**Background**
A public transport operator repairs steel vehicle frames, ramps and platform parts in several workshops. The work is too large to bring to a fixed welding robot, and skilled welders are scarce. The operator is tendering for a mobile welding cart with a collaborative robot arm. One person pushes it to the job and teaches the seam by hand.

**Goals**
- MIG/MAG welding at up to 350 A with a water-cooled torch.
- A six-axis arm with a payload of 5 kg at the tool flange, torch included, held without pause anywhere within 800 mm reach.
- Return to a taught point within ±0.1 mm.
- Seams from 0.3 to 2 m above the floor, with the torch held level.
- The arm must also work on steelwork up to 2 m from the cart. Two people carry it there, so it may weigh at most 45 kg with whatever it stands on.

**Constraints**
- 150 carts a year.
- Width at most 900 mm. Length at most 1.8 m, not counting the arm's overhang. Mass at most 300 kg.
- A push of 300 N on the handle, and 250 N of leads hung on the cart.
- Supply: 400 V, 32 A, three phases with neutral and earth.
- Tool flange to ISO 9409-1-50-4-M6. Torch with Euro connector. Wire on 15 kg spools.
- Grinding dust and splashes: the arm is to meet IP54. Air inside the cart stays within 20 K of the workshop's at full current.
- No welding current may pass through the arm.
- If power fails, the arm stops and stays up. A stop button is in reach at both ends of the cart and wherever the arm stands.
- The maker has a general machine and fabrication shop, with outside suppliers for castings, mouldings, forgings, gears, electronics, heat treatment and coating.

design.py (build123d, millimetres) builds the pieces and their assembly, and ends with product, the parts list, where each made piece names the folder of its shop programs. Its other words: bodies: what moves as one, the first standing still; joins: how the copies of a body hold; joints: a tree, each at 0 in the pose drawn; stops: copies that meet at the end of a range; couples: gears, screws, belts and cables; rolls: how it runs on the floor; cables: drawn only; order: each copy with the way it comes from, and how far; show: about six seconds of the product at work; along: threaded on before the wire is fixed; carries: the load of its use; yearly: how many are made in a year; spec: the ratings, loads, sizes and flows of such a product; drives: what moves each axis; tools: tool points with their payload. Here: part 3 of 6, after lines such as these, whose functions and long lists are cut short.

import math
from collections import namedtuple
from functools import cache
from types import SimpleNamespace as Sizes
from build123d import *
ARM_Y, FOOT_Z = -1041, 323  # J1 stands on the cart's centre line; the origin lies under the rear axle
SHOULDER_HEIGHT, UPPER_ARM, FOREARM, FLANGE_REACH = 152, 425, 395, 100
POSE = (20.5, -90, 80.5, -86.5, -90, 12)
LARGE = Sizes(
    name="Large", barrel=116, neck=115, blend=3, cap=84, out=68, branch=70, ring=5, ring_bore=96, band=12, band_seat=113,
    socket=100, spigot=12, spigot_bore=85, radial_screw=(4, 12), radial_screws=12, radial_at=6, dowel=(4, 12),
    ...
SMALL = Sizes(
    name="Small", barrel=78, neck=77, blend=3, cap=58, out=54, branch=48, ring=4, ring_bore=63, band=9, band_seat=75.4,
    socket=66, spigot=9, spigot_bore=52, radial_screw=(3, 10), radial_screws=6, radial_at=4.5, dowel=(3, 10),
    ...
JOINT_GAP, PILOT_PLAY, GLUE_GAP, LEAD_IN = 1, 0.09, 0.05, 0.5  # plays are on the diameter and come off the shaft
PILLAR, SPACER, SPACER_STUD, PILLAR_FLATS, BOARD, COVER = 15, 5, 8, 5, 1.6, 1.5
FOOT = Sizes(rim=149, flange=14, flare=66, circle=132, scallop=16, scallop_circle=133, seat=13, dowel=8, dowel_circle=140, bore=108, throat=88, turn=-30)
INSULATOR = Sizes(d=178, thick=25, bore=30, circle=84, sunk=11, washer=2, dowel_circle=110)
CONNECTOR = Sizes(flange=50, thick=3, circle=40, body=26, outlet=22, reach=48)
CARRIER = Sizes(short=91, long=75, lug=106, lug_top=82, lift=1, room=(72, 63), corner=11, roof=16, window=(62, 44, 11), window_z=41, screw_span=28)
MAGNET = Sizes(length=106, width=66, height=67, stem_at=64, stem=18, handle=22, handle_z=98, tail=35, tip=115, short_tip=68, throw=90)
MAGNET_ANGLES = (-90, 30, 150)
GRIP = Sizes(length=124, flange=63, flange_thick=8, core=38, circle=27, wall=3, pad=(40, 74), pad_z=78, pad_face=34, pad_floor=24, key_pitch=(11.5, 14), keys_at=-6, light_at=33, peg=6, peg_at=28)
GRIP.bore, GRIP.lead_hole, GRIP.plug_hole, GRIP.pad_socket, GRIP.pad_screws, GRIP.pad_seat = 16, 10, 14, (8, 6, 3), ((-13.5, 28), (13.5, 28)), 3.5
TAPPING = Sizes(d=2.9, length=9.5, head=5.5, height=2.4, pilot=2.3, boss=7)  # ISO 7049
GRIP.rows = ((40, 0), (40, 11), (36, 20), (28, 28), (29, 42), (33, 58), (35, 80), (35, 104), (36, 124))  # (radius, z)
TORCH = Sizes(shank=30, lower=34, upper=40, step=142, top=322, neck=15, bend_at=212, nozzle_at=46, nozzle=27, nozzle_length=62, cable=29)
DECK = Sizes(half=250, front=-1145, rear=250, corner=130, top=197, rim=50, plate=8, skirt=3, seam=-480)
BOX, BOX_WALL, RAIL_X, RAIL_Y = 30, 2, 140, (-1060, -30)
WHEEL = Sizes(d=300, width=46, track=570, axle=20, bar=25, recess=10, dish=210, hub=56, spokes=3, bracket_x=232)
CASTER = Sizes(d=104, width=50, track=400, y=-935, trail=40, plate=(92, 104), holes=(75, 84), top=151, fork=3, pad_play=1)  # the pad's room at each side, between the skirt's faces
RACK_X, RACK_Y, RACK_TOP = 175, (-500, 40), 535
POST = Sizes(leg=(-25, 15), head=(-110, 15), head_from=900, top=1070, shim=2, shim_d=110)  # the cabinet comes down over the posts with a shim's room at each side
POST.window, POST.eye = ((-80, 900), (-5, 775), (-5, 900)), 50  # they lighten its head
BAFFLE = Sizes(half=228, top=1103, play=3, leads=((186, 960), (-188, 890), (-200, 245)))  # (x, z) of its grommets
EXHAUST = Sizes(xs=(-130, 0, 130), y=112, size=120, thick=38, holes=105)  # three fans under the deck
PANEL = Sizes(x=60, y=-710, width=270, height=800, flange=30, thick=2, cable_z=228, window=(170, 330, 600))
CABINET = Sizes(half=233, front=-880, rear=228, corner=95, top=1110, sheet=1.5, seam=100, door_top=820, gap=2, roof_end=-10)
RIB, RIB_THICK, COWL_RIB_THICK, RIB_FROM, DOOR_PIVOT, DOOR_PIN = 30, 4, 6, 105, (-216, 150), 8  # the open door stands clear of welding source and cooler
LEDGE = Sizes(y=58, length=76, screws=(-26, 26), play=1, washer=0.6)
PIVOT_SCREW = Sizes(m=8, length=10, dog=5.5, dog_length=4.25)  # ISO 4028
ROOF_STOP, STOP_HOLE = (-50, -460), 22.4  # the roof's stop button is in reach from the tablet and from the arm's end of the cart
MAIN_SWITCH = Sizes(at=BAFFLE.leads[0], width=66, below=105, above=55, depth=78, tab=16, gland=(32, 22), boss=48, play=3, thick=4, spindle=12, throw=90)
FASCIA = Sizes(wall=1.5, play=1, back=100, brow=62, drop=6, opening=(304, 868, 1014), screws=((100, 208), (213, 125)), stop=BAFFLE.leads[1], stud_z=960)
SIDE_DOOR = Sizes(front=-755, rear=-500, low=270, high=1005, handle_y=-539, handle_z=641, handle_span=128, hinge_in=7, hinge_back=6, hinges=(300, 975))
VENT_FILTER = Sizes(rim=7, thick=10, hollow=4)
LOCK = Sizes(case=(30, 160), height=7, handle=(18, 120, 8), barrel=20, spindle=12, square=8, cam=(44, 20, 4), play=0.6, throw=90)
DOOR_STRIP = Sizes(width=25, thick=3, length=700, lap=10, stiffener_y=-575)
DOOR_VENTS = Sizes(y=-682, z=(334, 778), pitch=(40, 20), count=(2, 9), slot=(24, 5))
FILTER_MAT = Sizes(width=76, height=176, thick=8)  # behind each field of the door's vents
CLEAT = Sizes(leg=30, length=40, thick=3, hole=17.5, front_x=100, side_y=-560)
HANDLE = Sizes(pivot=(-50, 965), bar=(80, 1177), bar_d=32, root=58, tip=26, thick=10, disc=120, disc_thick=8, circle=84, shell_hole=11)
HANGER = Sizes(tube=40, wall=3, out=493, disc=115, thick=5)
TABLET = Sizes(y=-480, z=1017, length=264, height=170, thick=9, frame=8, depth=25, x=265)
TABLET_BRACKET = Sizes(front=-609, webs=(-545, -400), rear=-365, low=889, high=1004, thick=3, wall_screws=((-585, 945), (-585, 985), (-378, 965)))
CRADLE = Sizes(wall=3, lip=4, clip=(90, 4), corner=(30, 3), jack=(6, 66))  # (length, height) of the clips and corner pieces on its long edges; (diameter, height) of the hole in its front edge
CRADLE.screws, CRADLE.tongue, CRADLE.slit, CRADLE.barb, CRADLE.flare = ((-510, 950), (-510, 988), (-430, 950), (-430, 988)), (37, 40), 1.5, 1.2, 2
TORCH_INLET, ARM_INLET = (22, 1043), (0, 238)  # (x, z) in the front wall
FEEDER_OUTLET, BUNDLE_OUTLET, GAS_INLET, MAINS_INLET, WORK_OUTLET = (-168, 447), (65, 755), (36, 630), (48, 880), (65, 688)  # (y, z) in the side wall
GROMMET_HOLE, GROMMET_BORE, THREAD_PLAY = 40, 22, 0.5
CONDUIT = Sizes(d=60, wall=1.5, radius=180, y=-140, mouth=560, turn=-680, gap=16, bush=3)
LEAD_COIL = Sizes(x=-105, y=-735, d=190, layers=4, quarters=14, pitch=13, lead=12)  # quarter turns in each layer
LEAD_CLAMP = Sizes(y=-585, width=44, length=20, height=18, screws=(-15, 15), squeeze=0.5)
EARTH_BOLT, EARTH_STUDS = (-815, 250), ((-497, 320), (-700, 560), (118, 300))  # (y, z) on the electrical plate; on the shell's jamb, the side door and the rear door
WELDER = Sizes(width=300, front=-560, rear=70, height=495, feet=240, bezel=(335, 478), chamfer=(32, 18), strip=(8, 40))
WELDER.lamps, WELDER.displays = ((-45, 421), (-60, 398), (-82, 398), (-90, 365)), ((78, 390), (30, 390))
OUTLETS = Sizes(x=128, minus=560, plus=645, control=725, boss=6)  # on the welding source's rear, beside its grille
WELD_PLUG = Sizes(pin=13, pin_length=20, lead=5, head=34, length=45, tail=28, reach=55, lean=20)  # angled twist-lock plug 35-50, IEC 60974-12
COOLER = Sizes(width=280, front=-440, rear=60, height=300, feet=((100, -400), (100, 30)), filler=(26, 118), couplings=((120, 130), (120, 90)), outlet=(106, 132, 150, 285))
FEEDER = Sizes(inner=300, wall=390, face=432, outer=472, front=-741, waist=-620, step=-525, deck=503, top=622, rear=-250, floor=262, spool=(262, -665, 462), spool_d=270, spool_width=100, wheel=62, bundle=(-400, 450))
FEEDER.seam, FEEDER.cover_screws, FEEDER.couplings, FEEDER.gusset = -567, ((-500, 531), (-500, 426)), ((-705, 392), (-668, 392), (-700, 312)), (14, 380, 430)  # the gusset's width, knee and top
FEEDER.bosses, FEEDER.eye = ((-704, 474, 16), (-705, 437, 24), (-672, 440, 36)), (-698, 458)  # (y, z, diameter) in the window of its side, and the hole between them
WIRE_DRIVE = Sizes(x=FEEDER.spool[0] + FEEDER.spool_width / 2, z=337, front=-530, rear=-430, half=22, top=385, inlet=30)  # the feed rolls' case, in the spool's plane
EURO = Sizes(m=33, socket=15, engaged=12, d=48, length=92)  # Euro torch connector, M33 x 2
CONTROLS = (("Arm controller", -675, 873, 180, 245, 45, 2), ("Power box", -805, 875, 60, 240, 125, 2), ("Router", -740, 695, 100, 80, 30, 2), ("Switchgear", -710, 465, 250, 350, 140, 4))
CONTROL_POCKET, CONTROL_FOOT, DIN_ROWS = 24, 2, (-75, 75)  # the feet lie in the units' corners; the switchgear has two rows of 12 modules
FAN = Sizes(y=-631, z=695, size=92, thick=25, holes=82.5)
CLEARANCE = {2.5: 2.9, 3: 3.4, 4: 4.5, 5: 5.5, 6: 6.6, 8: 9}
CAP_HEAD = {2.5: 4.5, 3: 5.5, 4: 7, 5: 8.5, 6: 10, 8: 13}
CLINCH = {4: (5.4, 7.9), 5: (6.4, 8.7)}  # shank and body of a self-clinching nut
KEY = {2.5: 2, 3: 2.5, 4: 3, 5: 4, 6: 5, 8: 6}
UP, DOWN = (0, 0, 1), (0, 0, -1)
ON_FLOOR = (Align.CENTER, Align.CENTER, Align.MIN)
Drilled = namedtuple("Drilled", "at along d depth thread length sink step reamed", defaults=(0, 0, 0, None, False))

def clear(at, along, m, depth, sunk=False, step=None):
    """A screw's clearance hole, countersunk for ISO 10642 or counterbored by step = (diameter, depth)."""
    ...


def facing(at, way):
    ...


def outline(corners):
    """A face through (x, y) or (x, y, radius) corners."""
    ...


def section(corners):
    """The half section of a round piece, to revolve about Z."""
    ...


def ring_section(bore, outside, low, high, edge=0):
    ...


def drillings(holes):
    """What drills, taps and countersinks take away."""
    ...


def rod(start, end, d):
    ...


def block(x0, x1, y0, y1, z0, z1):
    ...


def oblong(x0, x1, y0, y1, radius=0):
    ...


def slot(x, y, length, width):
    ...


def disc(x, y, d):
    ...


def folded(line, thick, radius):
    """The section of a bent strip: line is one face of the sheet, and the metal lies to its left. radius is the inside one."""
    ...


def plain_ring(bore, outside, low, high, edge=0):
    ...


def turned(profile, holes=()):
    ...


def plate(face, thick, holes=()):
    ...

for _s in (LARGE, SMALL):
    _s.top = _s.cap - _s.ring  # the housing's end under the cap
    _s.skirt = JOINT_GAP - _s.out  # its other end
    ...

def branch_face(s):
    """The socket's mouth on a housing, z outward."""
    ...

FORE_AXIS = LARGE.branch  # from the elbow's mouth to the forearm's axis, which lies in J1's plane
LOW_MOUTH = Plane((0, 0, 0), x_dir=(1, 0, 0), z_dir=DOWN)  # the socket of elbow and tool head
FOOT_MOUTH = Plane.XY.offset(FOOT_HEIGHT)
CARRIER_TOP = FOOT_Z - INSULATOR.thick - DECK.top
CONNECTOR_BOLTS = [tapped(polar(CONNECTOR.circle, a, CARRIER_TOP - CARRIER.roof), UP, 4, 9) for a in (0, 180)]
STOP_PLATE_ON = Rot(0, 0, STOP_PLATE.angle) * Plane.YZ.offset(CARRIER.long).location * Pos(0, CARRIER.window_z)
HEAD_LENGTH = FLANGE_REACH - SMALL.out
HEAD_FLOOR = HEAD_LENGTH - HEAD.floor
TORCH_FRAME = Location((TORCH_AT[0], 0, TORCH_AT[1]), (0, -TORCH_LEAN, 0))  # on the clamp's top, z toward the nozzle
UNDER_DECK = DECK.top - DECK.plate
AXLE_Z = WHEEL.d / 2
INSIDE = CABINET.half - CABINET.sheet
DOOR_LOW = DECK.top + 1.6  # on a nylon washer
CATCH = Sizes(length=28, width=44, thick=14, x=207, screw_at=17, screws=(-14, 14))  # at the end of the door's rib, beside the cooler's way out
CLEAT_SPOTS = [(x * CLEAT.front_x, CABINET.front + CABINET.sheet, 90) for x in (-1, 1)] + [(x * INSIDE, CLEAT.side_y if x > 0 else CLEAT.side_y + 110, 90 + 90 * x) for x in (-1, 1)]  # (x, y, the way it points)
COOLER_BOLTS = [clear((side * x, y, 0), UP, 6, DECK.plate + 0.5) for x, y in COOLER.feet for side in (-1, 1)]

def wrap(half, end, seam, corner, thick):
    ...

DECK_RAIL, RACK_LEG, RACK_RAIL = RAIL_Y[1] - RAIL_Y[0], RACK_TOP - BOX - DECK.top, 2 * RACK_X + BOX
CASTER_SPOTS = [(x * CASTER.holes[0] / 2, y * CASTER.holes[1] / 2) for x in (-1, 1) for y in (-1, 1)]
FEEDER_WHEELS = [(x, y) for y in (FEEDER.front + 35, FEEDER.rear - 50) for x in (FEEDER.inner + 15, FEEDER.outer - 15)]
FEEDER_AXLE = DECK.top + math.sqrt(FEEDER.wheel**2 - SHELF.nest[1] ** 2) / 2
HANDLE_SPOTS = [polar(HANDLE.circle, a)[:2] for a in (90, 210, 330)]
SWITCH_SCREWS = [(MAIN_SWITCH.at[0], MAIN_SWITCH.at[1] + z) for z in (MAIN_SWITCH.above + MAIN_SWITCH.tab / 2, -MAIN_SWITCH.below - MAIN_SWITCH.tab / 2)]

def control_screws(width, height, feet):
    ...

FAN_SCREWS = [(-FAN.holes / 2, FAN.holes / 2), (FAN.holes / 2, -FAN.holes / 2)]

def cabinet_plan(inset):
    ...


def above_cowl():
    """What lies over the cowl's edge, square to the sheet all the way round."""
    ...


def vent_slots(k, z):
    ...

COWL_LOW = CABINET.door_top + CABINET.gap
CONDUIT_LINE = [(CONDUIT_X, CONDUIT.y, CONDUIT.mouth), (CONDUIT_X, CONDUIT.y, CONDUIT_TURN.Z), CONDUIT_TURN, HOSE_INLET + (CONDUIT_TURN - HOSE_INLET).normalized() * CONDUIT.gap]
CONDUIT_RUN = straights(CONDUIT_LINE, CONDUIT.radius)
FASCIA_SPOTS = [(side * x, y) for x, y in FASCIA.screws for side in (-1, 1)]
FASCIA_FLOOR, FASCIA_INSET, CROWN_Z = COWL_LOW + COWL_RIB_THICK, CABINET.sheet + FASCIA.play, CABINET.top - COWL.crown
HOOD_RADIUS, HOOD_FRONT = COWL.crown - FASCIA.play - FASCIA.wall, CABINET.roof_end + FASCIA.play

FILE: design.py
FASCIA_HALF, FASCIA_CORNER = CABINET.half - FASCIA_INSET - FASCIA.wall, CABINET.corner - FASCIA_INSET - FASCIA.wall
FASCIA_LINE = [
    (FASCIA.back - FASCIA.wall, CROWN_Z + math.sqrt(HOOD_RADIUS**2 - FASCIA.back**2)), (FASCIA.back - FASCIA.wall, FASCIA_FLOOR), (CABINET.rear - FASCIA_INSET - FASCIA.wall, FASCIA_FLOOR),
]


def fascia_holes():
    """(x, z, diameter), for the stop button and the main switch"""
    return [(*FASCIA.stop, STOP_HOLE), (*MAIN_SWITCH.at, MAIN_SWITCH.boss + MAIN_SWITCH.play)]


def fascia_floor_holes():
    """(x, y, diameter), for its screws and to reach the rear door's upper pivot"""
    return [*[(x, y, CLEARANCE[4]) for x, y in FASCIA_SPOTS], (*DOOR_PIVOT, CLEARANCE[PIVOT_SCREW.m])]


def make_fascia_panel():
    k, (width, low, high) = FASCIA, FASCIA.opening
    with BuildPart() as panel:
        extrude(Plane.YZ * folded(FASCIA_LINE, k.wall, k.wall), FASCIA_HALF, both=True)
        extrude(cabinet_plan(FASCIA_INSET + k.wall), CABINET.top, dir=UP, mode=Mode.INTERSECT)
        extrude([Plane.XZ.offset(-k.back) * face for face in (oblong(-width / 2, width / 2, low, high, 20), *[disc(*hole) for hole in fascia_holes()])], 2 * k.wall, both=True, mode=Mode.SUBTRACT)
        add([rod((x, y, FASCIA_FLOOR), (x, y, FASCIA_FLOOR + k.wall), d) for x, y, d in fascia_floor_holes()], mode=Mode.SUBTRACT)
    return panel.part


def make_fascia_hood():
    half, low = CABINET.half - FASCIA_INSET, CROWN_Z + HOOD_RADIUS
    with BuildPart() as hood:
        revolve(Plane.XZ * oblong(-half, half, low, low + FASCIA.wall), Axis((0, 0, CROWN_Z), (-1, 0, 0)), FASCIA.brow)
        add(block(-half, half, HOOD_FRONT, 0, low, low + FASCIA.wall))
    return hood.part


def make_fascia_lining():
    k, cut = CABINET, above_cowl()
    with BuildPart() as lining:
        extrude(Pos(0, 0, FASCIA_FLOOR) * wrap(k.half - FASCIA_INSET, k.rear - FASCIA_INSET, k.seam, k.corner - FASCIA_INSET, FASCIA.wall), k.top - FASCIA_FLOOR, dir=UP)
        add(Pos(0, 0, -FASCIA.drop) * cut, mode=Mode.SUBTRACT)
    return lining.part


LOCK_SPOTS = [(SIDE_DOOR.handle_y, SIDE_DOOR.handle_z + side * SIDE_DOOR.handle_span / 2) for side in (-1, 1)]


def make_side_door():
    k = SIDE_DOOR
    vents = [face for z in DOOR_VENTS.z for face in vent_slots(DOOR_VENTS, z)]
    lock = [disc(k.handle_y, k.handle_z, LOCK.barrel + THREAD_PLAY), *[disc(y, z, CLEARANCE[4]) for y, z in LOCK_SPOTS]]
    return plate(oblong(k.front, k.rear, k.low, k.high, 2) - vents - lock, CABINET.sheet)


def make_door_strip():
    """One lies flat as the jamb that the side door shuts on, and one stands on edge to stiffen that door"""
    k = DOOR_STRIP
    return plate(oblong(-k.width / 2, k.width / 2, -k.thick / 2, k.thick / 2), k.length)


CLEAT_LINE = [(0, CLEAT.leg), (0, 0), (CLEAT.leg, 0)]
CLEAT_HOLES = [clear((CLEAT.hole, 0, 0), UP, 5, CLEAT.thick + 0.5)]
LEDGE_HOLES = [clear((CLEAT.hole, y, 0), UP, 6, CLEAT.thick + 0.5) for y in LEDGE.screws]  # wide for their M5 screws, so that the cowl can be set flush


def angle_piece(length, holes):
    with BuildPart() as piece:
        extrude(Plane.XZ * folded(CLEAT_LINE, CLEAT.thick, CLEAT.thick), length / 2, both=True)
        add(drillings(holes), mode=Mode.SUBTRACT)
    return piece.part


def make_cleat():
    """Welded inside the shell; its weld nut takes a screw from under the deck"""
    return angle_piece(CLEAT.length, CLEAT_HOLES)


def make_cowl_ledge():
    """Welded inside the shell; the cowl's rib is screwed to it from the rear door"""
    return angle_piece(LEDGE.length, LEDGE_HOLES)


# ================================================================ handle, hanger and tablet holder
ARM_BOLTS = [clear((x, y, 0), UP, 8, HANDLE.thick + 0.5) for x, y in HANDLE_SPOTS]


def handle_arm_outline():
    k = HANDLE
    bar = Vector(*k.bar) - Vector(*k.pivot)
    aside = math.degrees(math.acos((k.root - k.tip) / bar.length))
    flanks = [bar.normalized().rotate(Axis.Z, side * aside) for side in (1, -1)]
    web = outline([tuple(p)[:2] for p in (flanks[0] * k.root, bar + flanks[0] * k.tip, bar + flanks[1] * k.tip, flanks[1] * k.root)])
    with BuildSketch() as arm:
        Circle(k.root)
        add([web, disc(bar.X, bar.Y, 2 * k.tip)])
    return arm.sketch.face()


def make_handle_arm():
    return plate(handle_arm_outline(), HANDLE.thick, ARM_BOLTS)


PUSH_BAR_WALL = 4


def make_push_bar():
    return plain_ring(HANDLE.bar_d - 2 * PUSH_BAR_WALL, HANDLE.bar_d, 0, 2 * CABINET.half)


DISC_BOLTS = [clear((x, y, HANDLE.disc_thick), DOWN, 8, HANDLE.disc_thick + 0.5, sunk=True) for x, y in HANDLE_SPOTS]
HANGER_FROM = CABINET.half + HANDLE.thick + HANDLE.disc_thick
HANGER_LENGTH = HANGER.out - HANGER.thick - HANGER_FROM


def make_pivot_disc():
    return plate(disc(0, 0, HANDLE.disc), HANDLE.disc_thick, DISC_BOLTS)


def make_pivot_cap():
    """Taped over the screws' heads on the side without the hanger."""
    return plate(disc(0, 0, HANDLE.disc), CABINET.sheet)


def make_hanger_tube():
    return plain_ring(HANGER.tube - 2 * HANGER.wall, HANGER.tube, 0, HANGER_LENGTH)


def make_hanger_disc():
    return plate(disc(0, 0, HANGER.disc), HANGER.thick)


BRACKET_BACK = TABLET.x - TABLET_BRACKET.thick
BRACKET_BOLTS = [clear((CABINET.half + TABLET_BRACKET.thick, y, z), (-1, 0, 0), 5, TABLET_BRACKET.thick + 0.5) for y, z in TABLET_BRACKET.wall_screws]
BRACKET_HOLES = BRACKET_BOLTS + [Drilled((TABLET.x, y, z), (-1, 0, 0), CLINCH[4][0], TABLET_BRACKET.thick + 0.5) for y, z in CRADLE.screws]
BRACKET_NOTCH = (TABLET_BRACKET.webs[0] - 4 * TABLET_BRACKET.thick, TABLET.z - TABLET.height / 2 - TABLET.frame + 4)  # (y, z): only the front flange reaches further down
BRACKET_LINE = [
    (CABINET.half, TABLET_BRACKET.rear), (CABINET.half, TABLET_BRACKET.webs[1]), (BRACKET_BACK, TABLET_BRACKET.webs[1]),
    (BRACKET_BACK, TABLET_BRACKET.webs[0]), (CABINET.half, TABLET_BRACKET.webs[0]), (CABINET.half, TABLET_BRACKET.front),
]  # a hat section


def make_tablet_bracket():
    k = TABLET_BRACKET
    with BuildPart() as bracket:
        extrude(Pos(0, 0, k.low) * folded(BRACKET_LINE, k.thick, k.thick), k.high - k.low, dir=UP)
        add(block(CABINET.half, TABLET.x + 1, BRACKET_NOTCH[0], k.rear + 1, k.low - 1, BRACKET_NOTCH[1]), mode=Mode.SUBTRACT)
        add(drillings(BRACKET_HOLES), mode=Mode.SUBTRACT)
    return bracket.part


CRADLE_BED = TABLET.depth - TABLET.thick - CRADLE.lip
CRADLE_BOLTS = [clear((y - TABLET.y, z - TABLET.z, CRADLE_BED), DOWN, 4, CRADLE_BED + 0.5, sunk=True) for y, z in CRADLE.screws]


def make_tablet_cradle():
    """The tablet slides in from above, through a flared mouth and under the lips, and the barb of a tongue in the bed snaps out over it."""
    k, wall, bed, flare, (reach, tongue), (clip, clip_rise), (corner, corner_rise) = TABLET, CRADLE.wall, CRADLE_BED, CRADLE.flare, CRADLE.tongue, CRADLE.clip, CRADLE.corner
    x, y, lips = k.length / 2 + 0.3, k.height / 2 + 0.3, bed + k.thick + 0.4
    end, top = x + k.frame, y + k.frame
    mouth = lambda at, more: Plane.XZ.offset(-at) * oblong(-x - more, x + more, bed - more, lips + more)
    catch = [(y - 1, bed - wall), (top + clip_rise, bed - wall), (top + clip_rise, bed - flare), (y + 1, bed + CRADLE.barb), (y, bed + CRADLE.barb), (y, bed), (y - 1, bed)]
    with BuildPart() as cradle:
        with BuildSketch():
            add([oblong(-end, end, -top, top, 6), oblong(-clip / 2, clip / 2, -top - clip_rise, top + clip_rise, 2)])
            add([oblong(low, low + corner, -top - corner_rise, top + corner_rise, 4) for low in (-end, end - corner)])
        extrude(amount=k.depth)
        extrude(oblong(wall - end, end - wall, wall - top, top - wall, 4), bed - wall, dir=UP, mode=Mode.SUBTRACT)
        add([rod((*hole.at[:2], 0), hole.at, 14) for hole in CRADLE_BOLTS])
        add([block(-x, x, -y, y, bed, lips), block(2 - x, x - 2, 2 - y, y - 2, bed, k.depth)], mode=Mode.SUBTRACT)
        add([block(-clip / 2, clip / 2, side * (y - 2) - 3, side * (y - 2) + 3, lips, k.depth) for side in (-1, 1)])
        loft([mouth(y, 0), mouth(top, flare), mouth(top + clip_rise + 1, flare)], ruled=True, mode=Mode.SUBTRACT)
        add([block(low, low + CRADLE.slit, y - reach, y + 2, 0, bed) for low in (tongue / 2, -tongue / 2 - CRADLE.slit)], mode=Mode.SUBTRACT)
        add(block(-tongue / 2 - CRADLE.slit, tongue / 2 + CRADLE.slit, y + 2, top + clip_rise, 0, k.depth), mode=Mode.SUBTRACT)  # the thumb reaches the tongue here
        extrude(Plane.YZ * outline(catch), tongue / 2, both=True)
        add(rod((-end, CRADLE.jack[1], bed + k.thick / 2), (-x, CRADLE.jack[1], bed + k.thick / 2), CRADLE.jack[0]), mode=Mode.SUBTRACT)
        add(drillings(CRADLE_BOLTS), mode=Mode.SUBTRACT)
    return cradle.part


# ================================================================ bought units
def make_tablet():
    return plate(oblong(-TABLET.length / 2, TABLET.length / 2, -TABLET.height / 2, TABLET.height / 2, 3), TABLET.thick)


def make_rear_wheel():
    """Rubber tyre on a ribbed centre with two ball bearings; z points outward."""
    k, half = WHEEL, WHEEL.width / 2
    r, dish, hub, seat = k.d / 2, k.dish / 2, k.hub / 2, half - k.recess
    with BuildPart() as wheel:
        revolve(Plane.XZ * outline([(k.axle / 2, -half), (r, -half, 18), (r, half, 18), (dish, half, 2), (dish - 3, half - 12), (hub, half - 12), (hub, half - 3), (15, half - 3), (15, seat), (k.axle / 2, seat)]), Axis.Z)
        with BuildSketch(Plane.XY.offset(half - 13)):
            with PolarLocations((dish + hub) / 2, k.spokes, start_angle=-90):
                Rectangle(dish - hub + 8, 22)
        extrude(amount=9)
    return wheel.part


CASTER_HEAD = CASTER.top - 13  # the fork's top

def make_caster_plate():
    k = CASTER
    with BuildPart() as top:
        extrude(Pos(0, 0, k.top - 4) * (oblong(-k.plate[0] / 2, k.plate[0] / 2, -k.plate[1] / 2, k.plate[1] / 2, 6) - [disc(x, y, CLEARANCE[8]) for x, y in CASTER_SPOTS]), 4, dir=UP)
        add([rod((0, 0, CASTER_HEAD), (0, 0, k.top - 4), 70), rod((0, 0, CASTER_HEAD - 4), (0, 0, CASTER_HEAD), 16), rod((0, 0, CASTER_HEAD - 7), (0, 0, CASTER_HEAD - k.fork - 0.1), 30)])
    return top.part


def make_caster_fork():
    k, axle, top, half = CASTER, CASTER.d / 2, CASTER_HEAD, CASTER.width / 2 + 2
    nose, step = -k.trail - 24, top - 20
    cheek = outline([(nose, step), (nose, axle - 19, 19), (-k.trail + 12, axle - 19, 12), (35, step - 12), (35, top), (-32, top), (-k.trail, step)])
    hollow = outline([(nose - 1, step - k.fork), (nose - 1, 0), (40, 0), (40, top - k.fork), (-30, top - k.fork), (-k.trail + 2, step - k.fork)])
    with BuildPart() as fork:
        extrude(Plane.YZ * cheek, half + k.fork, both=True)
        extrude(Plane.YZ * hollow, half, both=True, mode=Mode.SUBTRACT)
        add(block(-half + 3, half - 3, nose - 18, nose + 1, step - k.fork, step))  # the brake's pedal
        add([rod((-half - 7, -k.trail, axle), (half + 7, -k.trail, axle), 12), *[rod((side * half, -k.trail, axle), (side * (half - 1.8), -k.trail, axle), 20) for side in (-1, 1)]])
        add(rod((0, 0, top - 5), (0, 0, top), 16.1), mode=Mode.SUBTRACT)
    return fork.part


def make_caster_wheel():
    r, half = CASTER.d / 2, CASTER.width / 2
    with BuildPart() as wheel:
        revolve(Plane.XZ * outline([(6.05, -half), (r, -half, 11), (r, half, 11), (6.05, half)]), Axis.Z)
        revolve([ring_section(26, 2 * r - 30, z - 5, z + 5) for z in (-half, half)], Axis.Z, mode=Mode.SUBTRACT)  # the web between hub and rim
    return wheel.part


WELDER_HOLES = [Drilled((x * WELDER.feet / 2, y, 0), UP, 6, 13) for y in RACK_Y for x in (-1, 1)]
WELDER_SOCKETS = (4, 28, 52, 76)
OUTLET_HOLES = [Drilled((OUTLETS.x, WELDER.rear + OUTLETS.boss, z - RACK_TOP), (0, -1, 0), WELD_PLUG.pin, WELD_PLUG.pin_length + 2) for z in (OUTLETS.minus, OUTLETS.plus)]


def welder_bezel(rim):
    (low, high), (run, drop), x = WELDER.bezel, WELDER.chamfer, WELDER.width / 2 - 2 - rim
    side = [(x, low + rim, 22 - rim), (x, high - drop - rim / 2, 4), (x - run + rim, high - rim, 4)]
    return outline(side + [(-x, *rest) for x, *rest in side[::-1]])


def make_welding_source():
    """Its panel and sockets face the rear; it draws air by the front grille and blows it out of the rear one."""
    k, half = WELDER, WELDER.width / 2
    with BuildPart() as welder:
        extrude(Plane.XZ.offset(-k.front) * oblong(-half, half, 0, k.height, 12), k.rear - k.front, dir=(0, 1, 0))
        extrude(Plane.XZ.offset(-k.rear) * welder_bezel(0), 25, dir=(0, 1, 0))
        extrude(Plane.XZ.offset(-k.rear - 8) * welder_bezel(15), 25, dir=(0, 1, 0), mode=Mode.SUBTRACT)
        add([rod((x, k.rear, z), (x, k.rear + 22, z), d) for x, z, d in ((-22, 412, 20), (22, 412, 20), (30, 368, 16), (100, 364, 12))])
        add([*[rod((x, k.rear, z), (x, k.rear + 10, z), 6) for x, z in k.lamps], *[block(x - 18, x + 18, k.rear, k.rear + 9, z - 6, z + 6) for x, z in k.displays]])
        add([block(x - 2, x + 2, y - 8, y + 8, low, high) for y in (k.front, k.rear) for x in range(-100, 101, 10) for low, high in ((50, 185), (197, 300))], mode=Mode.SUBTRACT)
        add(block(-100, 100, k.rear - 6, k.rear, *k.strip), mode=Mode.SUBTRACT)
        add([rod((x, k.rear - 6, 22), (x, k.rear + 14, 22), 22) for x in WELDER_SOCKETS])  # for remote controls and sensors
        add([rod((x, k.rear + 6, 22), (x, k.rear + 14, 22), 16) for x in WELDER_SOCKETS], mode=Mode.SUBTRACT)
        add([rod((OUTLETS.x, k.rear, z - RACK_TOP), (OUTLETS.x, k.rear + OUTLETS.boss, z - RACK_TOP), d) for z, d in ((OUTLETS.minus, WELD_PLUG.head), (OUTLETS.plus, WELD_PLUG.head), (OUTLETS.control, 22))])
        add(drillings(WELDER_HOLES + OUTLET_HOLES), mode=Mode.SUBTRACT)
    return welder.part


PLUG_TAIL = (WELD_PLUG.reach, 0, WELD_PLUG.length - WELD_PLUG.head / 2)


def make_welding_plug():
    """A quarter turn draws its pin home along the socket's ramp; the lead leaves along x"""
    k = WELD_PLUG
    with BuildPart() as plug:
        revolve(section([(0, -k.pin_length), (k.pin / 2, -k.pin_length, 1), (k.pin / 2, 0), (k.head / 2, 0), (k.head / 2, k.length, 2), (0, k.length)]), Axis.Z)
        add(rod((0, 0, PLUG_TAIL[2]), PLUG_TAIL, k.tail))
    return plug.part


COOLER_HOLES = [Drilled(hole.at, UP, 6, 11) for hole in COOLER_BOLTS]


def make_water_cooler():
    """Its tank faces the rear, with the filler cap clear of the welding source above."""
    k, half, (x, y) = COOLER, COOLER.width / 2, COOLER.filler
    with BuildPart() as cooler:
        extrude(Plane.XZ.offset(-k.front) * oblong(-half, half, 0, k.height, 10), k.rear - k.front, dir=(0, 1, 0))
        extrude(Plane.XZ.offset(-k.rear) * outline([(x - 44, 140, 6), (x + 44, 140, 6), (x + 36, 268, 14), (x - 36, 268, 14)]), y + 30 - k.rear, dir=(0, 1, 0))
        add([rod((x, y, 268), (x, y, 294), 52), *[rod((at, k.rear, z), (at, k.rear + 26, z), 24) for at, z in k.couplings]])
        add([block(low, low + 17, k.rear, k.rear + 8, 20, 280) for low in (-42, 80)])  # a rib at each side of the tank
        add(Solid.make_cone(22, 12, 50, Plane((x, k.rear + 14, 75), z_dir=(0, 0.4, 1))))  # the drain's spout
        add(block(*k.outlet[:2], k.rear - 8, k.rear, *k.outlet[2:]), mode=Mode.SUBTRACT)
        add([block(at - 2, at + 2, end - 8, end + 8, 30, 270) for end, last in ((k.front, 120), (k.rear, -50)) for at in range(-120, last + 1, 10)], mode=Mode.SUBTRACT)  # its grilles
        with Locations((x, y, 272)), PolarLocations(28, 12):
            Cylinder(4, 22, align=ON_FLOOR, mode=Mode.SUBTRACT)  # the cap's flutes
        add(drillings(COOLER_HOLES), mode=Mode.SUBTRACT)
    return cooler.part


def control_holes(spots, thick):
    return [clear((-u, v, 0), UP, 4, thick + 0.5) for u, v in spots]


def control_box(name):
    """z points from the electrical plate toward the side door"""
    width, height, depth, feet = next(row[3:] for row in CONTROLS if row[0] == name)
    with BuildPart() as box:
        extrude(oblong(-width / 2, width / 2, -height / 2, height / 2, 3), depth, dir=UP)
        if name == "Switchgear":
            extrude([Pos(0, row, depth) * oblong(12 - width / 2, width / 2 - 12, -28, 28, 4) for row in DIN_ROWS], 8, dir=UP)  # the sealed flaps over the breakers
        else:
            add([block(x - 1.5, x + 1.5, 15 - height / 2, height / 2 - 15, depth - 4, depth) for x in range(15 - width // 2, width // 2 - 14, 10)], mode=Mode.SUBTRACT)
        holes = control_holes(control_screws(width, height, feet), CONTROL_FOOT)
        with Locations(*[(*hole.at[:2], CONTROL_FOOT) for hole in holes]):
            Box(CONTROL_POCKET, CONTROL_POCKET, depth, align=ON_FLOOR, mode=Mode.SUBTRACT)
        add(drillings(holes), mode=Mode.SUBTRACT)
    return box.part


def make_fan():
    half = FAN.size / 2
    with BuildPart() as fan:
        extrude(oblong(-half, half, -half, half, 4) - disc(0, 0, FAN.size - 6), FAN.thick, dir=UP)
        add([rod((0, 0, 0), (0, 0, FAN.thick - 3), 36), block(1 - half, half - 1, -2, 2, 0, 3), block(-2, 2, 1 - half, half - 1, 0, 3)])
        add(drillings(control_holes(FAN_SCREWS, FAN.thick)), mode=Mode.SUBTRACT)
    return fan.part


def make_exhaust_fan():
    """It blows along z, and has a guard on each face"""
    k, half = EXHAUST, EXHAUST.size / 2
    with BuildPart() as fan:
        extrude(oblong(-half, half, -half, half, 4) - disc(0, 0, k.size - 6), k.thick, dir=UP)
        add(rod((0, 0, 0), (0, 0, k.thick), 50))
        for z in (0, k.thick - 2):
            add([block(1 - half, half - 1, -2, 2, z, z + 2), block(-2, 2, 1 - half, half - 1, z, z + 2)])
            extrude([Pos(0, 0, z) * (disc(0, 0, d + 2) - disc(0, 0, d - 2)) for d in (66, 82, 98)], 2, dir=UP)
        add(drillings([clear((side * k.holes / 2, -side * k.holes / 2, 0), UP, 4, k.thick + 0.5) for side in (1, -1)]), mode=Mode.SUBTRACT)
    return fan.part


def make_filter_mat():
    k = FILTER_MAT
    return plate(oblong(-k.width / 2, k.width / 2, -k.height / 2, k.height / 2, 3), k.thick)


def vent_filter(vents):
    """As (y, z); its magnetic frame keeps the mat off the slots, so that all of it filters"""
    k, (columns, rows), (length, width) = VENT_FILTER, vents.count, vents.slot
    field = lambda rim: oblong(vents.y - (columns - 1) * vents.pitch[0] - length / 2 - rim, vents.y + length / 2 + rim, vents.z - width / 2 - rim, vents.z + (rows - 1) * vents.pitch[1] + width / 2 + rim, 3)
    with BuildPart() as mat:
        extrude(field(k.rim), k.thick, dir=UP)
        extrude(field(0), k.hollow, dir=UP, mode=Mode.SUBTRACT)
    return mat.part


SWITCH_BACK = POST.leg[1] + CABINET.sheet - FASCIA.back


def make_main_switch():
    """Its box is screwed to the baffle, and only its boss reaches through the fascia, whose face lies at z = 0; a quarter-round pocket stops the handle at on and off"""
    k, half, (gland, reach) = MAIN_SWITCH, MAIN_SWITCH.width / 2, MAIN_SWITCH.gland
    tabs = oblong(-k.tab, k.tab, -k.below - k.tab, k.above + k.tab, 3) - [disc(0, z - k.at[1], CLEARANCE[4]) for x, z in SWITCH_SCREWS]
    with BuildPart() as switch:
        extrude(Pos(0, 0, SWITCH_BACK) * oblong(-half, half, -k.below, k.above, 4), k.depth, dir=UP)
        extrude(Pos(0, 0, SWITCH_BACK) * tabs, k.thick, dir=UP)
        add([rod((0, 0, SWITCH_BACK + k.depth), (0, 0, k.thick), k.boss), rod((0, 0, SWITCH_BACK - reach), (0, 0, SWITCH_BACK), gland)])
        add([rod((0, 0, -12), (0, 0, k.thick), k.spindle + 0.1), rod((0, 0, -8), (0, 0, -4), 23) & block(-2, half, -2, half, -k.depth, 0)], mode=Mode.SUBTRACT)
    return switch.part


def make_main_switch_handle():
    """Its bar has an eye for a padlock"""
    k, face = MAIN_SWITCH, MAIN_SWITCH.thick + 0.2
    with BuildPart() as handle:
        add([rod((0, 0, -11.9), (0, 0, face), k.spindle), block(-2, 2, 0, 11, -7.9, -4.1), rod((0, 0, face), (0, 0, face + 5), 44)])
        extrude(Pos(0, 0, face + 5) * slot(0, 0, 12, 42), 15, dir=UP)
        add(rod((-7, 8, face + 12), (7, 8, face + 12), 8), mode=Mode.SUBTRACT)
    return handle.part


def make_stop_button():
    """The panel's face lies at z = 0"""
    return turned([(0, -45), (10.5, -45), (10.5, -14), (11, -14), (11, 0), (15, 0), (15, 8), (10, 8), (10, 13), (20, 13), (20, 21, 3), (0, 23)])


def make_stop_button_nut():
    return plain_ring(22, 30, -6, 0)


SPOOL_BORE, FEEDER_SIDE = 52, FEEDER.wall - 25
FEEDER_PANEL_AT, FEEDER_PANEL_SCREWS = Plane.XZ.offset(-FEEDER.step).location * Pos(FEEDER.outer - 54, FEEDER.deck + 31), ((-35, 20), (35, 20))
FEEDER_HOLES = [Drilled(tuple((FEEDER_PANEL_AT * Pos(*at)).position), (0, 1, 0), 3, 6) for at in FEEDER_PANEL_SCREWS]


def make_wire_feeder():
    """The wire runs straight from the bottom of the spool through inlet guide and feed rolls to the Euro socket, which faces the rear."""
    k, drive, (spool_x, spool_y, spool_z), (gusset, knee, top), rail = FEEDER, WIRE_DRIVE, FEEDER.spool, FEEDER.gusset, FEEDER.outer - 5
    side = outline([(k.waist, k.floor + 1), (k.rear - 6, k.floor + 1, 25), (k.rear - 6, 452, 25), (k.step + 20, 590), (k.step, 590), (k.step, k.deck), (k.waist, k.deck)])
    with BuildPart() as handle:
        with BuildLine():
            path = FilletPolyline((rail, k.step - 35, k.deck - 8), (rail, k.front - 30, k.top), (rail, k.step - 45, k.top), (rail, k.rear - 9, 456), (rail, k.rear - 9, k.floor + 20), radius=14)
        with BuildSketch(Plane(path @ 0, z_dir=path % 0)):
            Circle(8)
        sweep()
    with BuildPart() as feeder:
        extrude(Pos(0, 0, k.floor) * oblong(k.inner, k.outer + 8, k.front, k.rear - 25, 4), 13, dir=UP)
        extrude(Plane.YZ.offset(k.wall - 15) * side, k.outer - k.wall + 15, dir=(1, 0, 0))
        extrude(Plane.YZ.offset(k.wall) * outline([(k.front + 2, k.floor + 2), (k.waist + 1, k.floor + 2), (k.waist + 1, k.deck - 1), (k.front + 2, k.deck - 1, 22)]), k.face - k.wall, dir=(1, 0, 0))
        extrude(Plane.YZ.offset(k.face - 14) * oblong(k.front + 16, k.waist - 28, 415, 486, 10), 20, dir=(1, 0, 0), mode=Mode.SUBTRACT)
        add([rod((k.face - 15, y, z), (k.face - 7, y, z), d) for y, z, d in k.bosses])  # the spool spindle's fixings
        add(rod((k.face - 24, *k.eye), (k.face - 13, *k.eye), 9), mode=Mode.SUBTRACT)
        add([rod((k.face - 1, k.front + 28, 345), (k.face + 8, k.front + 28, 345), 42), *[rod((k.face - 1, y, z), (k.face + 7, y, z), 12) for y, z in k.couplings]])  # the remote control's socket, and jacks
        add([rod((k.face + 2, k.front + 28, 345), (k.face + 9, k.front + 28, 345), 32), *[rod((k.face, y, z), (k.face + 8, y, z), 8) for y, z in k.couplings]], mode=Mode.SUBTRACT)
        extrude(Plane.XZ.offset(-k.front - 2) * outline([(k.wall + 1, k.floor + 2), (k.wall + 1, top), (k.wall - gusset, knee), (k.wall - gusset, k.floor + 2)]), 4, dir=(0, 1, 0))
        add(block(k.outer - 1, k.outer, k.seam - 0.75, k.seam + 0.75, k.floor + 13, k.deck - 15), mode=Mode.SUBTRACT)  # the side cover's seam
        add([rod((k.outer - 1, y, z), (k.outer + 1.5, y, z), 8) for y, z in k.cover_screws])
        add(rod((k.face + 20, k.waist - 6, 458), (k.face + 20, k.waist - 6, k.deck - 2), 28))  # the pressure gate's knob
        add([handle.part, rod((rail, k.front + 12, k.top - 4), (k.wall, k.step + 6, 575), 14)])
        add([rod((spool_x - 14, spool_y, spool_z), (spool_x, spool_y, spool_z), 40), rod((spool_x, spool_y, spool_z), (k.wall + 1, spool_y, spool_z), SPOOL_BORE - 0.4), rod((spool_x + k.spool_width + 0.3, spool_y, spool_z), (k.wall - 21, spool_y, spool_z), 100)])
        add([rod((k.wall - 21, spool_y, spool_z), (k.wall - step, spool_y, spool_z), d) for step, d in ((16, 88), (11, 76))])  # the hub's rings
        add([block(x + side * 13 - 1.5, x + side * 13 + 1.5, y - 9, y + 9, FEEDER_AXLE - 9, k.floor + 1) for x, y in FEEDER_WHEELS for side in (-1, 1)])
        add([rod((x + side * 14, y, FEEDER_AXLE), (x + side * 17, y, FEEDER_AXLE), 11) for x, y in FEEDER_WHEELS for side in (-1, 1)])  # the axles' heads
        add(rod((FEEDER_SIDE, *k.bundle), (k.wall, *k.bundle), 42))  # the bundle's inlet
        add(block(drive.x - drive.half, k.wall, drive.front, drive.rear, k.floor + 13, drive.top))
        add([rod((drive.x, drive.front - drive.inlet, drive.z), (drive.x, drive.front, drive.z), 8), rod((drive.x, drive.rear, drive.z), (drive.x, drive.rear + EURO.socket, drive.z), EURO.m)])
        add([rod((x, k.rear - 8, 315), (x, k.rear + 4, 315), 18) for x in (394, 423)])
        add([rod((x, k.rear - 6, 315), (x, k.rear + 5, 315), 13) for x in (394, 423)], mode=Mode.SUBTRACT)
        add(drillings(FEEDER_HOLES), mode=Mode.SUBTRACT)
    return feeder.part


def make_euro_plug():
    """On the end of the torch's hose; z = 0 is the socket's face"""
    k, end = EURO, EURO.length - EURO.engaged
    return turned([(0, 0), (k.m / 2, 0), (k.m / 2, -k.engaged), (k.d / 2, -k.engaged, 1), (k.d / 2, 14, 1), (k.d / 2 - 3, 14), (TORCH.cable / 2 + 3, end), (0, end)])


def make_feeder_panel():
    with BuildPart() as panel:
        Box(84, 56, 2, align=ON_FLOOR)
        with Locations((-20, 0, 2), (20, 0, 2)):
            Cylinder(9, 12, align=ON_FLOOR)
        with Locations(*FEEDER_PANEL_SCREWS):
            Hole(CLEARANCE[3] / 2)
    return panel.part


def make_feeder_wheel():
    with BuildPart() as wheel:
        Cylinder(FEEDER.wheel / 2, 23)
        fillet(wheel.edges().filter_by(GeomType.CIRCLE), 7)
        revolve([ring_section(28, 38, z - 2, z + 2) for z in (-11.5, 11.5)], Axis.Z, mode=Mode.SUBTRACT)  # between hub and tyre
    return wheel.part


def make_wire_spool():
    r, width = FEEDER.spool_d / 2, FEEDER.spool_width
    turns = [(r - 12 + k % 2, 5 + k * (width - 10) / 30) for k in range(31)]
    return turned([(SPOOL_BORE / 2, 0.2), (r, 0.2), (r, 5, 1), (r - 6, 5), (r - 6, 3.5), (r - 9, 3.5), (r - 9, 5), *turns, (r, width - 5), (r, width), (SPOOL_BORE / 2, width)])


def make_spool_nut():
    return plain_ring(40, 76, -12, 0, 2)


HINGE_AXIS = (SIDE_DOOR.hinge_in - CABINET.half, SIDE_DOOR.front + SIDE_DOOR.hinge_back)
SIDE_DOOR_OPENS = round(2 * math.degrees(math.atan((SIDE_DOOR.hinge_back + CABINET.gap) / SIDE_DOOR.hinge_in)) - 0.1, 1)  # until it meets the opening's edge


def make_hinge_leaf():
    """The fixed half of a concealed weld-on hinge, about its pin"""
    wall = CABINET.sheet - SIDE_DOOR.hinge_in
    with BuildPart() as leaf:
        extrude(outline([(wall, -33), (wall + 3, -33), (wall + 3, -15), (15, -15), (15, 2), (11, 2), (11, -11), (wall, -11)]), 20, both=True)
        for low in (-20, 8):
            add([block(0, 12, -2, 2, low, low + 12), rod((0, 0, low), (0, 0, low + 12), 9)])
        add(rod((0, 0, -8), (0, 0, 8), 4))
    return leaf.part


def make_hinge_flap():
    wall = CABINET.sheet - SIDE_DOOR.hinge_in
    with BuildPart() as flap:
        add([block(wall, wall + 3, -1, 26, -7.9, 7.9), rod((0, 0, -7.9), (0, 0, 7.9), 9)])
        add(rod((0, 0, -8), (0, 0, 8), 4.1), mode=Mode.SUBTRACT)
    return flap.part


def make_door_catch():
    """Magnetic; its face lies at x = 0, and slots let it be set to the door"""
    k = CATCH
    return plate(oblong(0, k.length, -k.width / 2, k.width / 2, 2) - [slot(k.screw_at, y, CLEARANCE[5] + 4, CLEARANCE[5]) for y in k.screws], k.thick)


# The side door's lock, since the mains lie behind that door. z = 0 is the door's outer face; a quarter-round pocket stops the handle.
CAM_TOP = -CABINET.sheet - DOOR_STRIP.thick - LOCK.play
CAM_LOW = CAM_TOP - LOCK.cam[2]
LOCK_HOLES = [Drilled((0, side * SIDE_DOOR.handle_span / 2, 0), UP, 4, 5.5) for side in (-1, 1)]
SPINDLE_HOLE = Drilled((0, 0, CAM_LOW + 0.2), UP, 5, 10)


def make_door_lock():
    k, (width, length) = LOCK, LOCK.case
    with BuildPart() as case:
        extrude(oblong(-width / 2, width / 2, -length / 2, length / 2, 10), k.height, dir=UP)
        add(rod((0, 0, CAM_TOP + 0.2), (0, 0, 0), k.barrel))
        add([rod((0, 0, CAM_TOP), (0, 0, k.height), k.spindle + 0.1), rod((0, 0, 1), (0, 0, 5), 23) & block(-2, width, -2, width, 0, k.height), *drillings(LOCK_HOLES)], mode=Mode.SUBTRACT)
    return case.part


def make_lock_handle():
    k, (width, length, thick), square = LOCK, LOCK.handle, LOCK.square / 2
    with BuildPart() as handle:
        extrude(Pos(0, 0, k.height + 0.2) * slot(0, 0, width, length), thick, dir=UP)
        fillet(handle.edges().group_by(Axis.Z)[-1], 3)
        add([rod((0, 0, CAM_TOP), (0, 0, k.height + 1), k.spindle), block(-square, square, -square, square, SPINDLE_HOLE.at[2], CAM_TOP), block(-2, 2, 0, 11, 1.1, 4.9)])
        add(drillings([SPINDLE_HOLE]), mode=Mode.SUBTRACT)
    return handle.part


def make_lock_cam():
    (reach, width, thick), square = LOCK.cam, LOCK.square / 2 + 0.05
    return plate(oblong(-reach, width / 2, -width / 2, width / 2, 6) - oblong(-square, square, -square, square), thick)


def grommet(wall, hole=GROMMET_HOLE, bore=GROMMET_BORE, lips=(0.8, 1.5)):
    """Slit; the wall's outer face lies at z = 0."""
    r, (inner, outer) = hole / 2, lips
    return turned([(bore / 2, -wall - 3), (r + inner, -wall - 3, 0.8), (r + inner, -wall), (r, -wall), (r, 0), (r + outer, 0), (r + outer, 2, 0.8), (bore / 2, 2)])


def make_conduit_bush():
    """Keeps the hose off the tube's cut end, which lies at z = 0"""
    k = CONDUIT
    bore, shank, rim = k.d / 2 - 2 * k.wall, k.d / 2 - k.wall + 0.15, k.d / 2 - 0.5
    return turned([(bore, -10), (shank, -10, LEAD_IN), (shank, 0), (rim, 0), (rim, k.bush), (bore, k.bush, 1.5)])


def make_lead_clamp():
    """A saddle that presses the arm's lead onto the deck"""
    k, lead = LEAD_CLAMP, LEAD_COIL.lead
    with BuildPart() as clamp:
        extrude(oblong(-k.width / 2, k.width / 2, -k.length / 2, k.length / 2, 3) - [disc(x, 0, CLEARANCE[4]) for x in k.screws], k.height, dir=UP)
        extrude(Plane.XZ * slot(0, -k.squeeze, lead, 2 * lead), k.length, both=True, mode=Mode.SUBTRACT)
    return clamp.part


def bulkhead(k):
    """A cable gland or a hose coupling; the wall's outer face lies at z = 0."""
    with BuildPart() as fitting:
        with BuildSketch():
            RegularPolygon(k.flats / 2, 6, major_radius=False)
        extrude(amount=6)
        add([rod((0, 0, -10), (0, 0, 0), k.m), rod((0, 0, 6), (0, 0, 24), k.flats - 3)])
        add(rod((0, 0, -10), (0, 0, 24), k.bore), mode=Mode.SUBTRACT)
    return fitting.part


STUD = Sizes(foot=14, flange=1, length=10, lug=1, barrel=5, reach=20)


def make_earth_stud():
    """Its flange is masked from the paint, and the lug lies on it."""
    return turned([(0, 0), (STUD.foot / 2, 0), (STUD.foot / 2, STUD.flange), (3, STUD.flange), (3, STUD.length, 0.6), (0, STUD.length)])


def make_earth_lug():
    """Its barrel lies along x."""
    k = STUD
    with BuildPart() as lug:
        extrude((disc(0, 0, 12) + oblong(0, k.reach, -2, 2)).face() - disc(0, 0, 6.4), k.lug, dir=UP)
        add(rod((10, 0, k.barrel / 2 + 0.1), (k.reach, 0, k.barrel / 2 + 0.1), k.barrel))
    return lug.part


def make_base_connector():
    """The harness plugs into its top, and the arm's lead is moulded into its angled outlet; z = 0 is the carrier's top"""
    k, seat, bend = CONNECTOR, -CARRIER.roof, CARRIER.window_z - CARRIER_TOP
    pilot, face = INSULATOR.bore / 2 - 0.15, seat - k.thick
    with BuildPart() as connector:
        revolve(section([(0, 0), (pilot, 0, LEAD_IN), (pilot, seat), (k.flange / 2, seat), (k.flange / 2, face), (k.body / 2, face), (k.body / 2, bend - 14), (0, bend - 14)]), Axis.Z)
        add(rod((0, 0, bend), (0, k.reach, bend), k.outlet))
        add(drillings([clear((*hole.at[:2], face), UP, 4, k.thick + 0.5) for hole in CONNECTOR_BOLTS]), mode=Mode.SUBTRACT)
    return connector.part


def make_mains_plug():
    """IEC 60309, 32 A; it hangs inside the coil"""
    return turned([(0, 0), (14, 0, 2), (17, -30), (29, -45), (29, -85), (34, -85), (34, -92), (28.5, -92), (28.5, -135), (25, -135), (25, -100), (0, -100)])


def make_work_clamp():
    """Hangs inside the coil"""
    with BuildPart() as clamp:
        extrude(Plane.YZ * outline([(-10, 0), (10, 0), (8, -60), (34, -8), (40, -12), (18, -80), (20, -120), (4, -150), (2, -110), (-2, -110), (-4, -150), (-20, -120), (-16, -80)]), 12, both=True)
    return clamp.part


def nut(m, flats, height):
    with BuildPart() as piece:
        with BuildSketch():
            RegularPolygon(flats / 2, 6, major_radius=False)
            Circle(m / 2, mode=Mode.SUBTRACT)
        extrude(amount=height)
    return piece.part


# ---------------------------------------------------------------- standard parts
def screw(head, m, length, key, socket_z):
    with BuildPart() as piece:
        revolve(section([(0, -length), (m / 2, -length, 0.1 * m), *head]), Axis.Z)
        with BuildSketch(Plane.XY.offset(socket_z)):
            RegularPolygon(key / 2, 6, major_radius=False)
        extrude(amount=m, mode=Mode.SUBTRACT)
    return piece.part


def cap_screw(m, length):
    """ISO 4762"""
    return screw([(m / 2, 0), (CAP_HEAD[m] / 2, 0), (CAP_HEAD[m] / 2, m, 0.1 * m), (0, m)], m, length, KEY[m], 0.45 * m)


def sunk_screw(m, length):
    """ISO 10642"""
    return screw([(m / 2, -0.62 * m), (1.12 * m, 0), (0, 0)], m, length, 0.62 * m, -0.44 * m)


def button_screw(m, length):
    """ISO 7380"""
    r = 0.875 * m if m > 5 else 0.95 * m
    return screw([(m / 2, 0), (r, 0), (r, 0.08 * m), (0.8 * r, 0.32 * m), (0.42 * r, 0.55 * m), (0, 0.55 * m)], m, length, 0.62 * m, 0.15 * m)


def make_tapping_screw():
    """ISO 7049"""
    k, r, head = TAPPING, TAPPING.d / 2, TAPPING.head / 2
    with BuildPart() as piece:
        revolve(section([(0, -k.length), (0.2 * r, -k.length), (r, 0.8 * k.d - k.length), (r, 0), (head, 0), (head, k.height, 1), (0, k.height)]), Axis.Z)
        with BuildSketch(Plane.XY.offset(k.height / 2)):
            Rectangle(k.d, 0.7)
            Rectangle(0.7, k.d)
        extrude(amount=k.height, mode=Mode.SUBTRACT)
    return piece.part


def make_pivot_screw():
    """ISO 4028; the rear door turns on its dog point."""
    k = PIVOT_SCREW
    with BuildPart() as piece:
        revolve(section([(0, 0), (k.m / 2, 0, 0.6), (k.m / 2, k.dog_length - k.length, 0.6), (k.dog / 2, k.dog_length - k.length), (k.dog / 2, -k.length, 0.3), (0, -k.length)]), Axis.Z)
        with BuildSketch():
            RegularPolygon(2, 6, major_radius=False)
        extrude(amount=-3, mode=Mode.SUBTRACT)
    return piece.part


def hex_bolt(m, length):
    """ISO 4017"""
    with BuildPart() as bolt:
        with BuildSketch():
            RegularPolygon(CAP_HEAD[m] / 2, 6, major_radius=False)
        extrude(amount=0.66 * m)
        add(rod((0, 0, 0), (0, 0, -length), m))
    return bolt.part


def dowel(d, length):
    """ISO 2338"""
    return turned([(0, 0), (d / 2, 0, 0.1 * d), (d / 2, length, 0.1 * d), (0, length)])


def clinch_nut(m):
    shank, body = CLINCH[m]
    return turned([(m / 2, -0.9), (shank / 2, -0.9), (shank / 2, 0), (body / 2, 0), (body / 2, 2), (m / 2, 2)])


# ================================================================ where the pieces stand
def plugged(s):
    """From a housing to the module whose output flange sits in its branch."""
    return branch_face(s).location * Pos(0, 0, s.out)


def spin(angle):
    return Rot(0, 0, angle)


FLIP = Rot(180, 0, 0)
BASE_AT = Pos(0, ARM_Y, DECK.top)
FOOT_AT = Pos(0, ARM_Y, FOOT_Z) * spin(FOOT.turn)
INSULATOR_AT = FOOT_AT * Pos(0, 0, -INSULATOR.thick)
# each joint has its housing's place, and that of its output flange
OUT1, J1 = FOOT_AT * Pos(0, 0, SHOULDER_HEIGHT), Pos(0, ARM_Y, FOOT_Z + SHOULDER_HEIGHT) * spin(POSE[0])
OUT2 = J1 * plugged(LARGE)
J2 = OUT2 * spin(POSE[1] + 90)
J3, OUT3 = J2 * Pos(UPPER_ARM, 0, 0) * spin(180), J2 * Pos(UPPER_ARM, 0, 0) * spin(POSE[2])
ELBOW_AT = OUT3 * Pos(0, 0, -LARGE.out) * FLIP
J4 = ELBOW_AT * Pos(FOREARM, 0, FORE_AXIS) * spin(180)
OUT4 = J4 * spin(-POSE[3] - 90)
J5 = OUT4 * plugged(SMALL).inverse()
OUT5 = J5 * spin(-POSE[4])
J6 = OUT5 * plugged(SMALL).inverse()
OUT6 = J6 * spin(180 - POSE[5])
HEAD_AT = OUT6 * Pos(0, 0, -SMALL.out) * FLIP
TOOL_AT, TOOL_BOARD_AT = HEAD_AT * Pos(0, 0, HEAD_LENGTH), HEAD_AT * Pos(0, 0, HEAD_FLOOR - SPACER) * FLIP
TORCH_ON = TOOL_AT * TORCH_FRAME
HOUSINGS, OUTPUTS = (J1, J2, J3, J4, J5, J6), (OUT1, OUT2, OUT3, OUT4, OUT5, OUT6)
BIG, BIG_OUT, WRIST, WRIST_OUT = HOUSINGS[:3], OUTPUTS[:3], HOUSINGS[3:], OUTPUTS[3:]
BIG_SOCKETS = [FOOT_AT * FOOT_MOUTH.location, *[j * branch_face(LARGE).location for j in BIG], ELBOW_AT * LOW_MOUTH.location]
WRIST_SOCKETS = [*[j * branch_face(SMALL).location for j in WRIST], HEAD_AT * LOW_MOUTH.location]
MAGNETS_AT = [BASE_AT * spin(a) * Pos(CARRIER.short, 0, 0) for a in MAGNET_ANGLES]
LEVERS_AT = [at * Pos(MAGNET.stem_at, 0, 0) for at in MAGNETS_AT]
KEYPAD_AT = TOOL_AT * Plane((GRIP.pad_floor, 0, GRIP.pad_z), x_dir=(0, -1, 0), z_dir=(1, 0, 0)).location
KEY_SPOTS = [(-1, 1.5), *[(column, row) for row in (0.5, -0.5) for column in (-1, 0, 1)], (-1, -1.5)]
WHEELS_AT = [Plane((side * WHEEL.track / 2, 0, AXLE_Z), x_dir=(0, 1, 0), z_dir=(side, 0, 0)).location for side in (1, -1)]
CASTERS_AT = [Pos(side * CASTER.track / 2, CASTER.y, 0) for side in (1, -1)]
DECK_AT, PAD_AT = Pos(0, 0, UNDER_DECK), Pos(0, CASTER.y, CASTER.top)
RACK_RAILS_AT = [Plane((-RACK_RAIL / 2, y, RACK_TOP - BOX / 2), x_dir=(0, 1, 0), z_dir=(1, 0, 0)).location for y in RACK_Y]
DECK_RAILS_AT = [Pos(side * RAIL_X, RAIL_Y[0], UNDER_DECK - BOX / 2) * Rot(-90, 0, 0) for side in (1, -1)]
TUBE_ENDS = [rail * end for rails, length in ((DECK_RAILS_AT, DECK_RAIL), (RACK_RAILS_AT, RACK_RAIL)) for rail in rails for end in (FLIP, Pos(0, 0, length))]
CLEATS_AT = [Pos(x, y, DECK.top) * spin(a) for x, y, a in CLEAT_SPOTS]
CATCH_AT, STRIP_LOW = Pos(CATCH.x, RIB_FROM, DECK.top) * spin(-90), (SIDE_DOOR.low + SIDE_DOOR.high - DOOR_STRIP.length) / 2
JAMB_AT = Pos(DOOR_STRIP.thick / 2 - INSIDE, SIDE_DOOR.rear - DOOR_STRIP.lap + DOOR_STRIP.width / 2, STRIP_LOW) * spin(90)
FRONT_WALL = Plane.XZ.offset(-CABINET.front).location

def across(x, y=0, z=0, side=1):
    """An upright plane along the cart; its z points toward that side."""
    return Plane((x, y, z), x_dir=(0, side, 0), z_dir=(side, 0, 0)).location


DISCS_AT = [across(side * (CABINET.half + HANDLE.thick), *HANDLE.pivot, side) for side in (1, -1)]
CRADLE_AT, LOCK_AT = across(TABLET.x, TABLET.y, TABLET.z), across(-CABINET.half, SIDE_DOOR.handle_y, SIDE_DOOR.handle_z, -1)
CONTROLS_AT = {name: across(PANEL.x, y, z, -1) for name, y, z, *size in CONTROLS}
CONDUIT_ENDS = [facing(CONDUIT_LINE[0], DOWN), facing(*CONDUIT_RUN[-1])]
LEDGES_AT = [Pos(side * INSIDE, LEDGE.y, COWL_LOW) * spin(90 + 90 * side) * FLIP for side in (1, -1)]
COWL_WASHERS_AT = [at * Pos(CLEAT.hole, y, CLEAT.thick) for at in LEDGES_AT for y in LEDGE.screws]
WELD_PLUGS_AT = [Plane(Vector(hole.at) + (0, 0, RACK_TOP), x_dir=UP, z_dir=(0, 1, 0)).location * spin(WELD_PLUG.lean) for hole in OUTLET_HOLES]
EURO_AT = facing((WIRE_DRIVE.x, WIRE_DRIVE.rear + EURO.socket, WIRE_DRIVE.z), (0, 1, 0))
LEAD_CLAMP_AT = Pos(LEAD_COIL.x + LEAD_COIL.d / 2, LEAD_CLAMP.y, DECK.top)
BUNDLE_AT, GAS_AT = across(CABINET.half, *BUNDLE_OUTLET), across(CABINET.half, *GAS_INLET)
STUDS_AT = [across(rise - INSIDE, *at) * spin(angle) for at, rise, angle in zip(EARTH_STUDS, (DOOR_STRIP.thick, 0, 0), (-90, -90, 90))]
STUDS_AT += [Plane((FASCIA.stop[0], FASCIA.back - FASCIA.wall, FASCIA.stud_z), x_dir=UP, z_dir=(0, -1, 0)).location]
LUGS_AT = [*[at * Pos(0, 0, STUD.flange) for at in STUDS_AT], across(PANEL.x, *EARTH_BOLT, -1) * spin(180)]
GLANDS_AT = [across(CABINET.half, *at) for at in (MAINS_INLET, WORK_OUTLET)]
BAFFLE_AT = Plane.XZ.offset(-POST.leg[1] - CABINET.sheet).location
LEAD_GROMMETS_AT = [*[BAFFLE_AT * Pos(x, z, CABINET.sheet) for x, z in BAFFLE.leads[1:]], FRONT_WALL * Pos(*ARM_INLET)]
EXHAUST_AT = [Pos(x, EXHAUST.y, UNDER_DECK) * FLIP for x in EXHAUST.xs]
MATS_AT = [across(-INSIDE, DOOR_VENTS.y - DOOR_VENTS.pitch[0] / 2, z + DOOR_VENTS.pitch[1] * (DOOR_VENTS.count[1] - 1) / 2) for z in DOOR_VENTS.z]
PIVOTS_AT = [Pos(*DOOR_PIVOT, DOOR_LOW + RIB_THICK - PIVOT_SCREW.length) * FLIP, Pos(*DOOR_PIVOT, COWL_LOW + RIB_THICK)]
STOP_PLATE_AT = BASE_AT * STOP_PLATE_ON
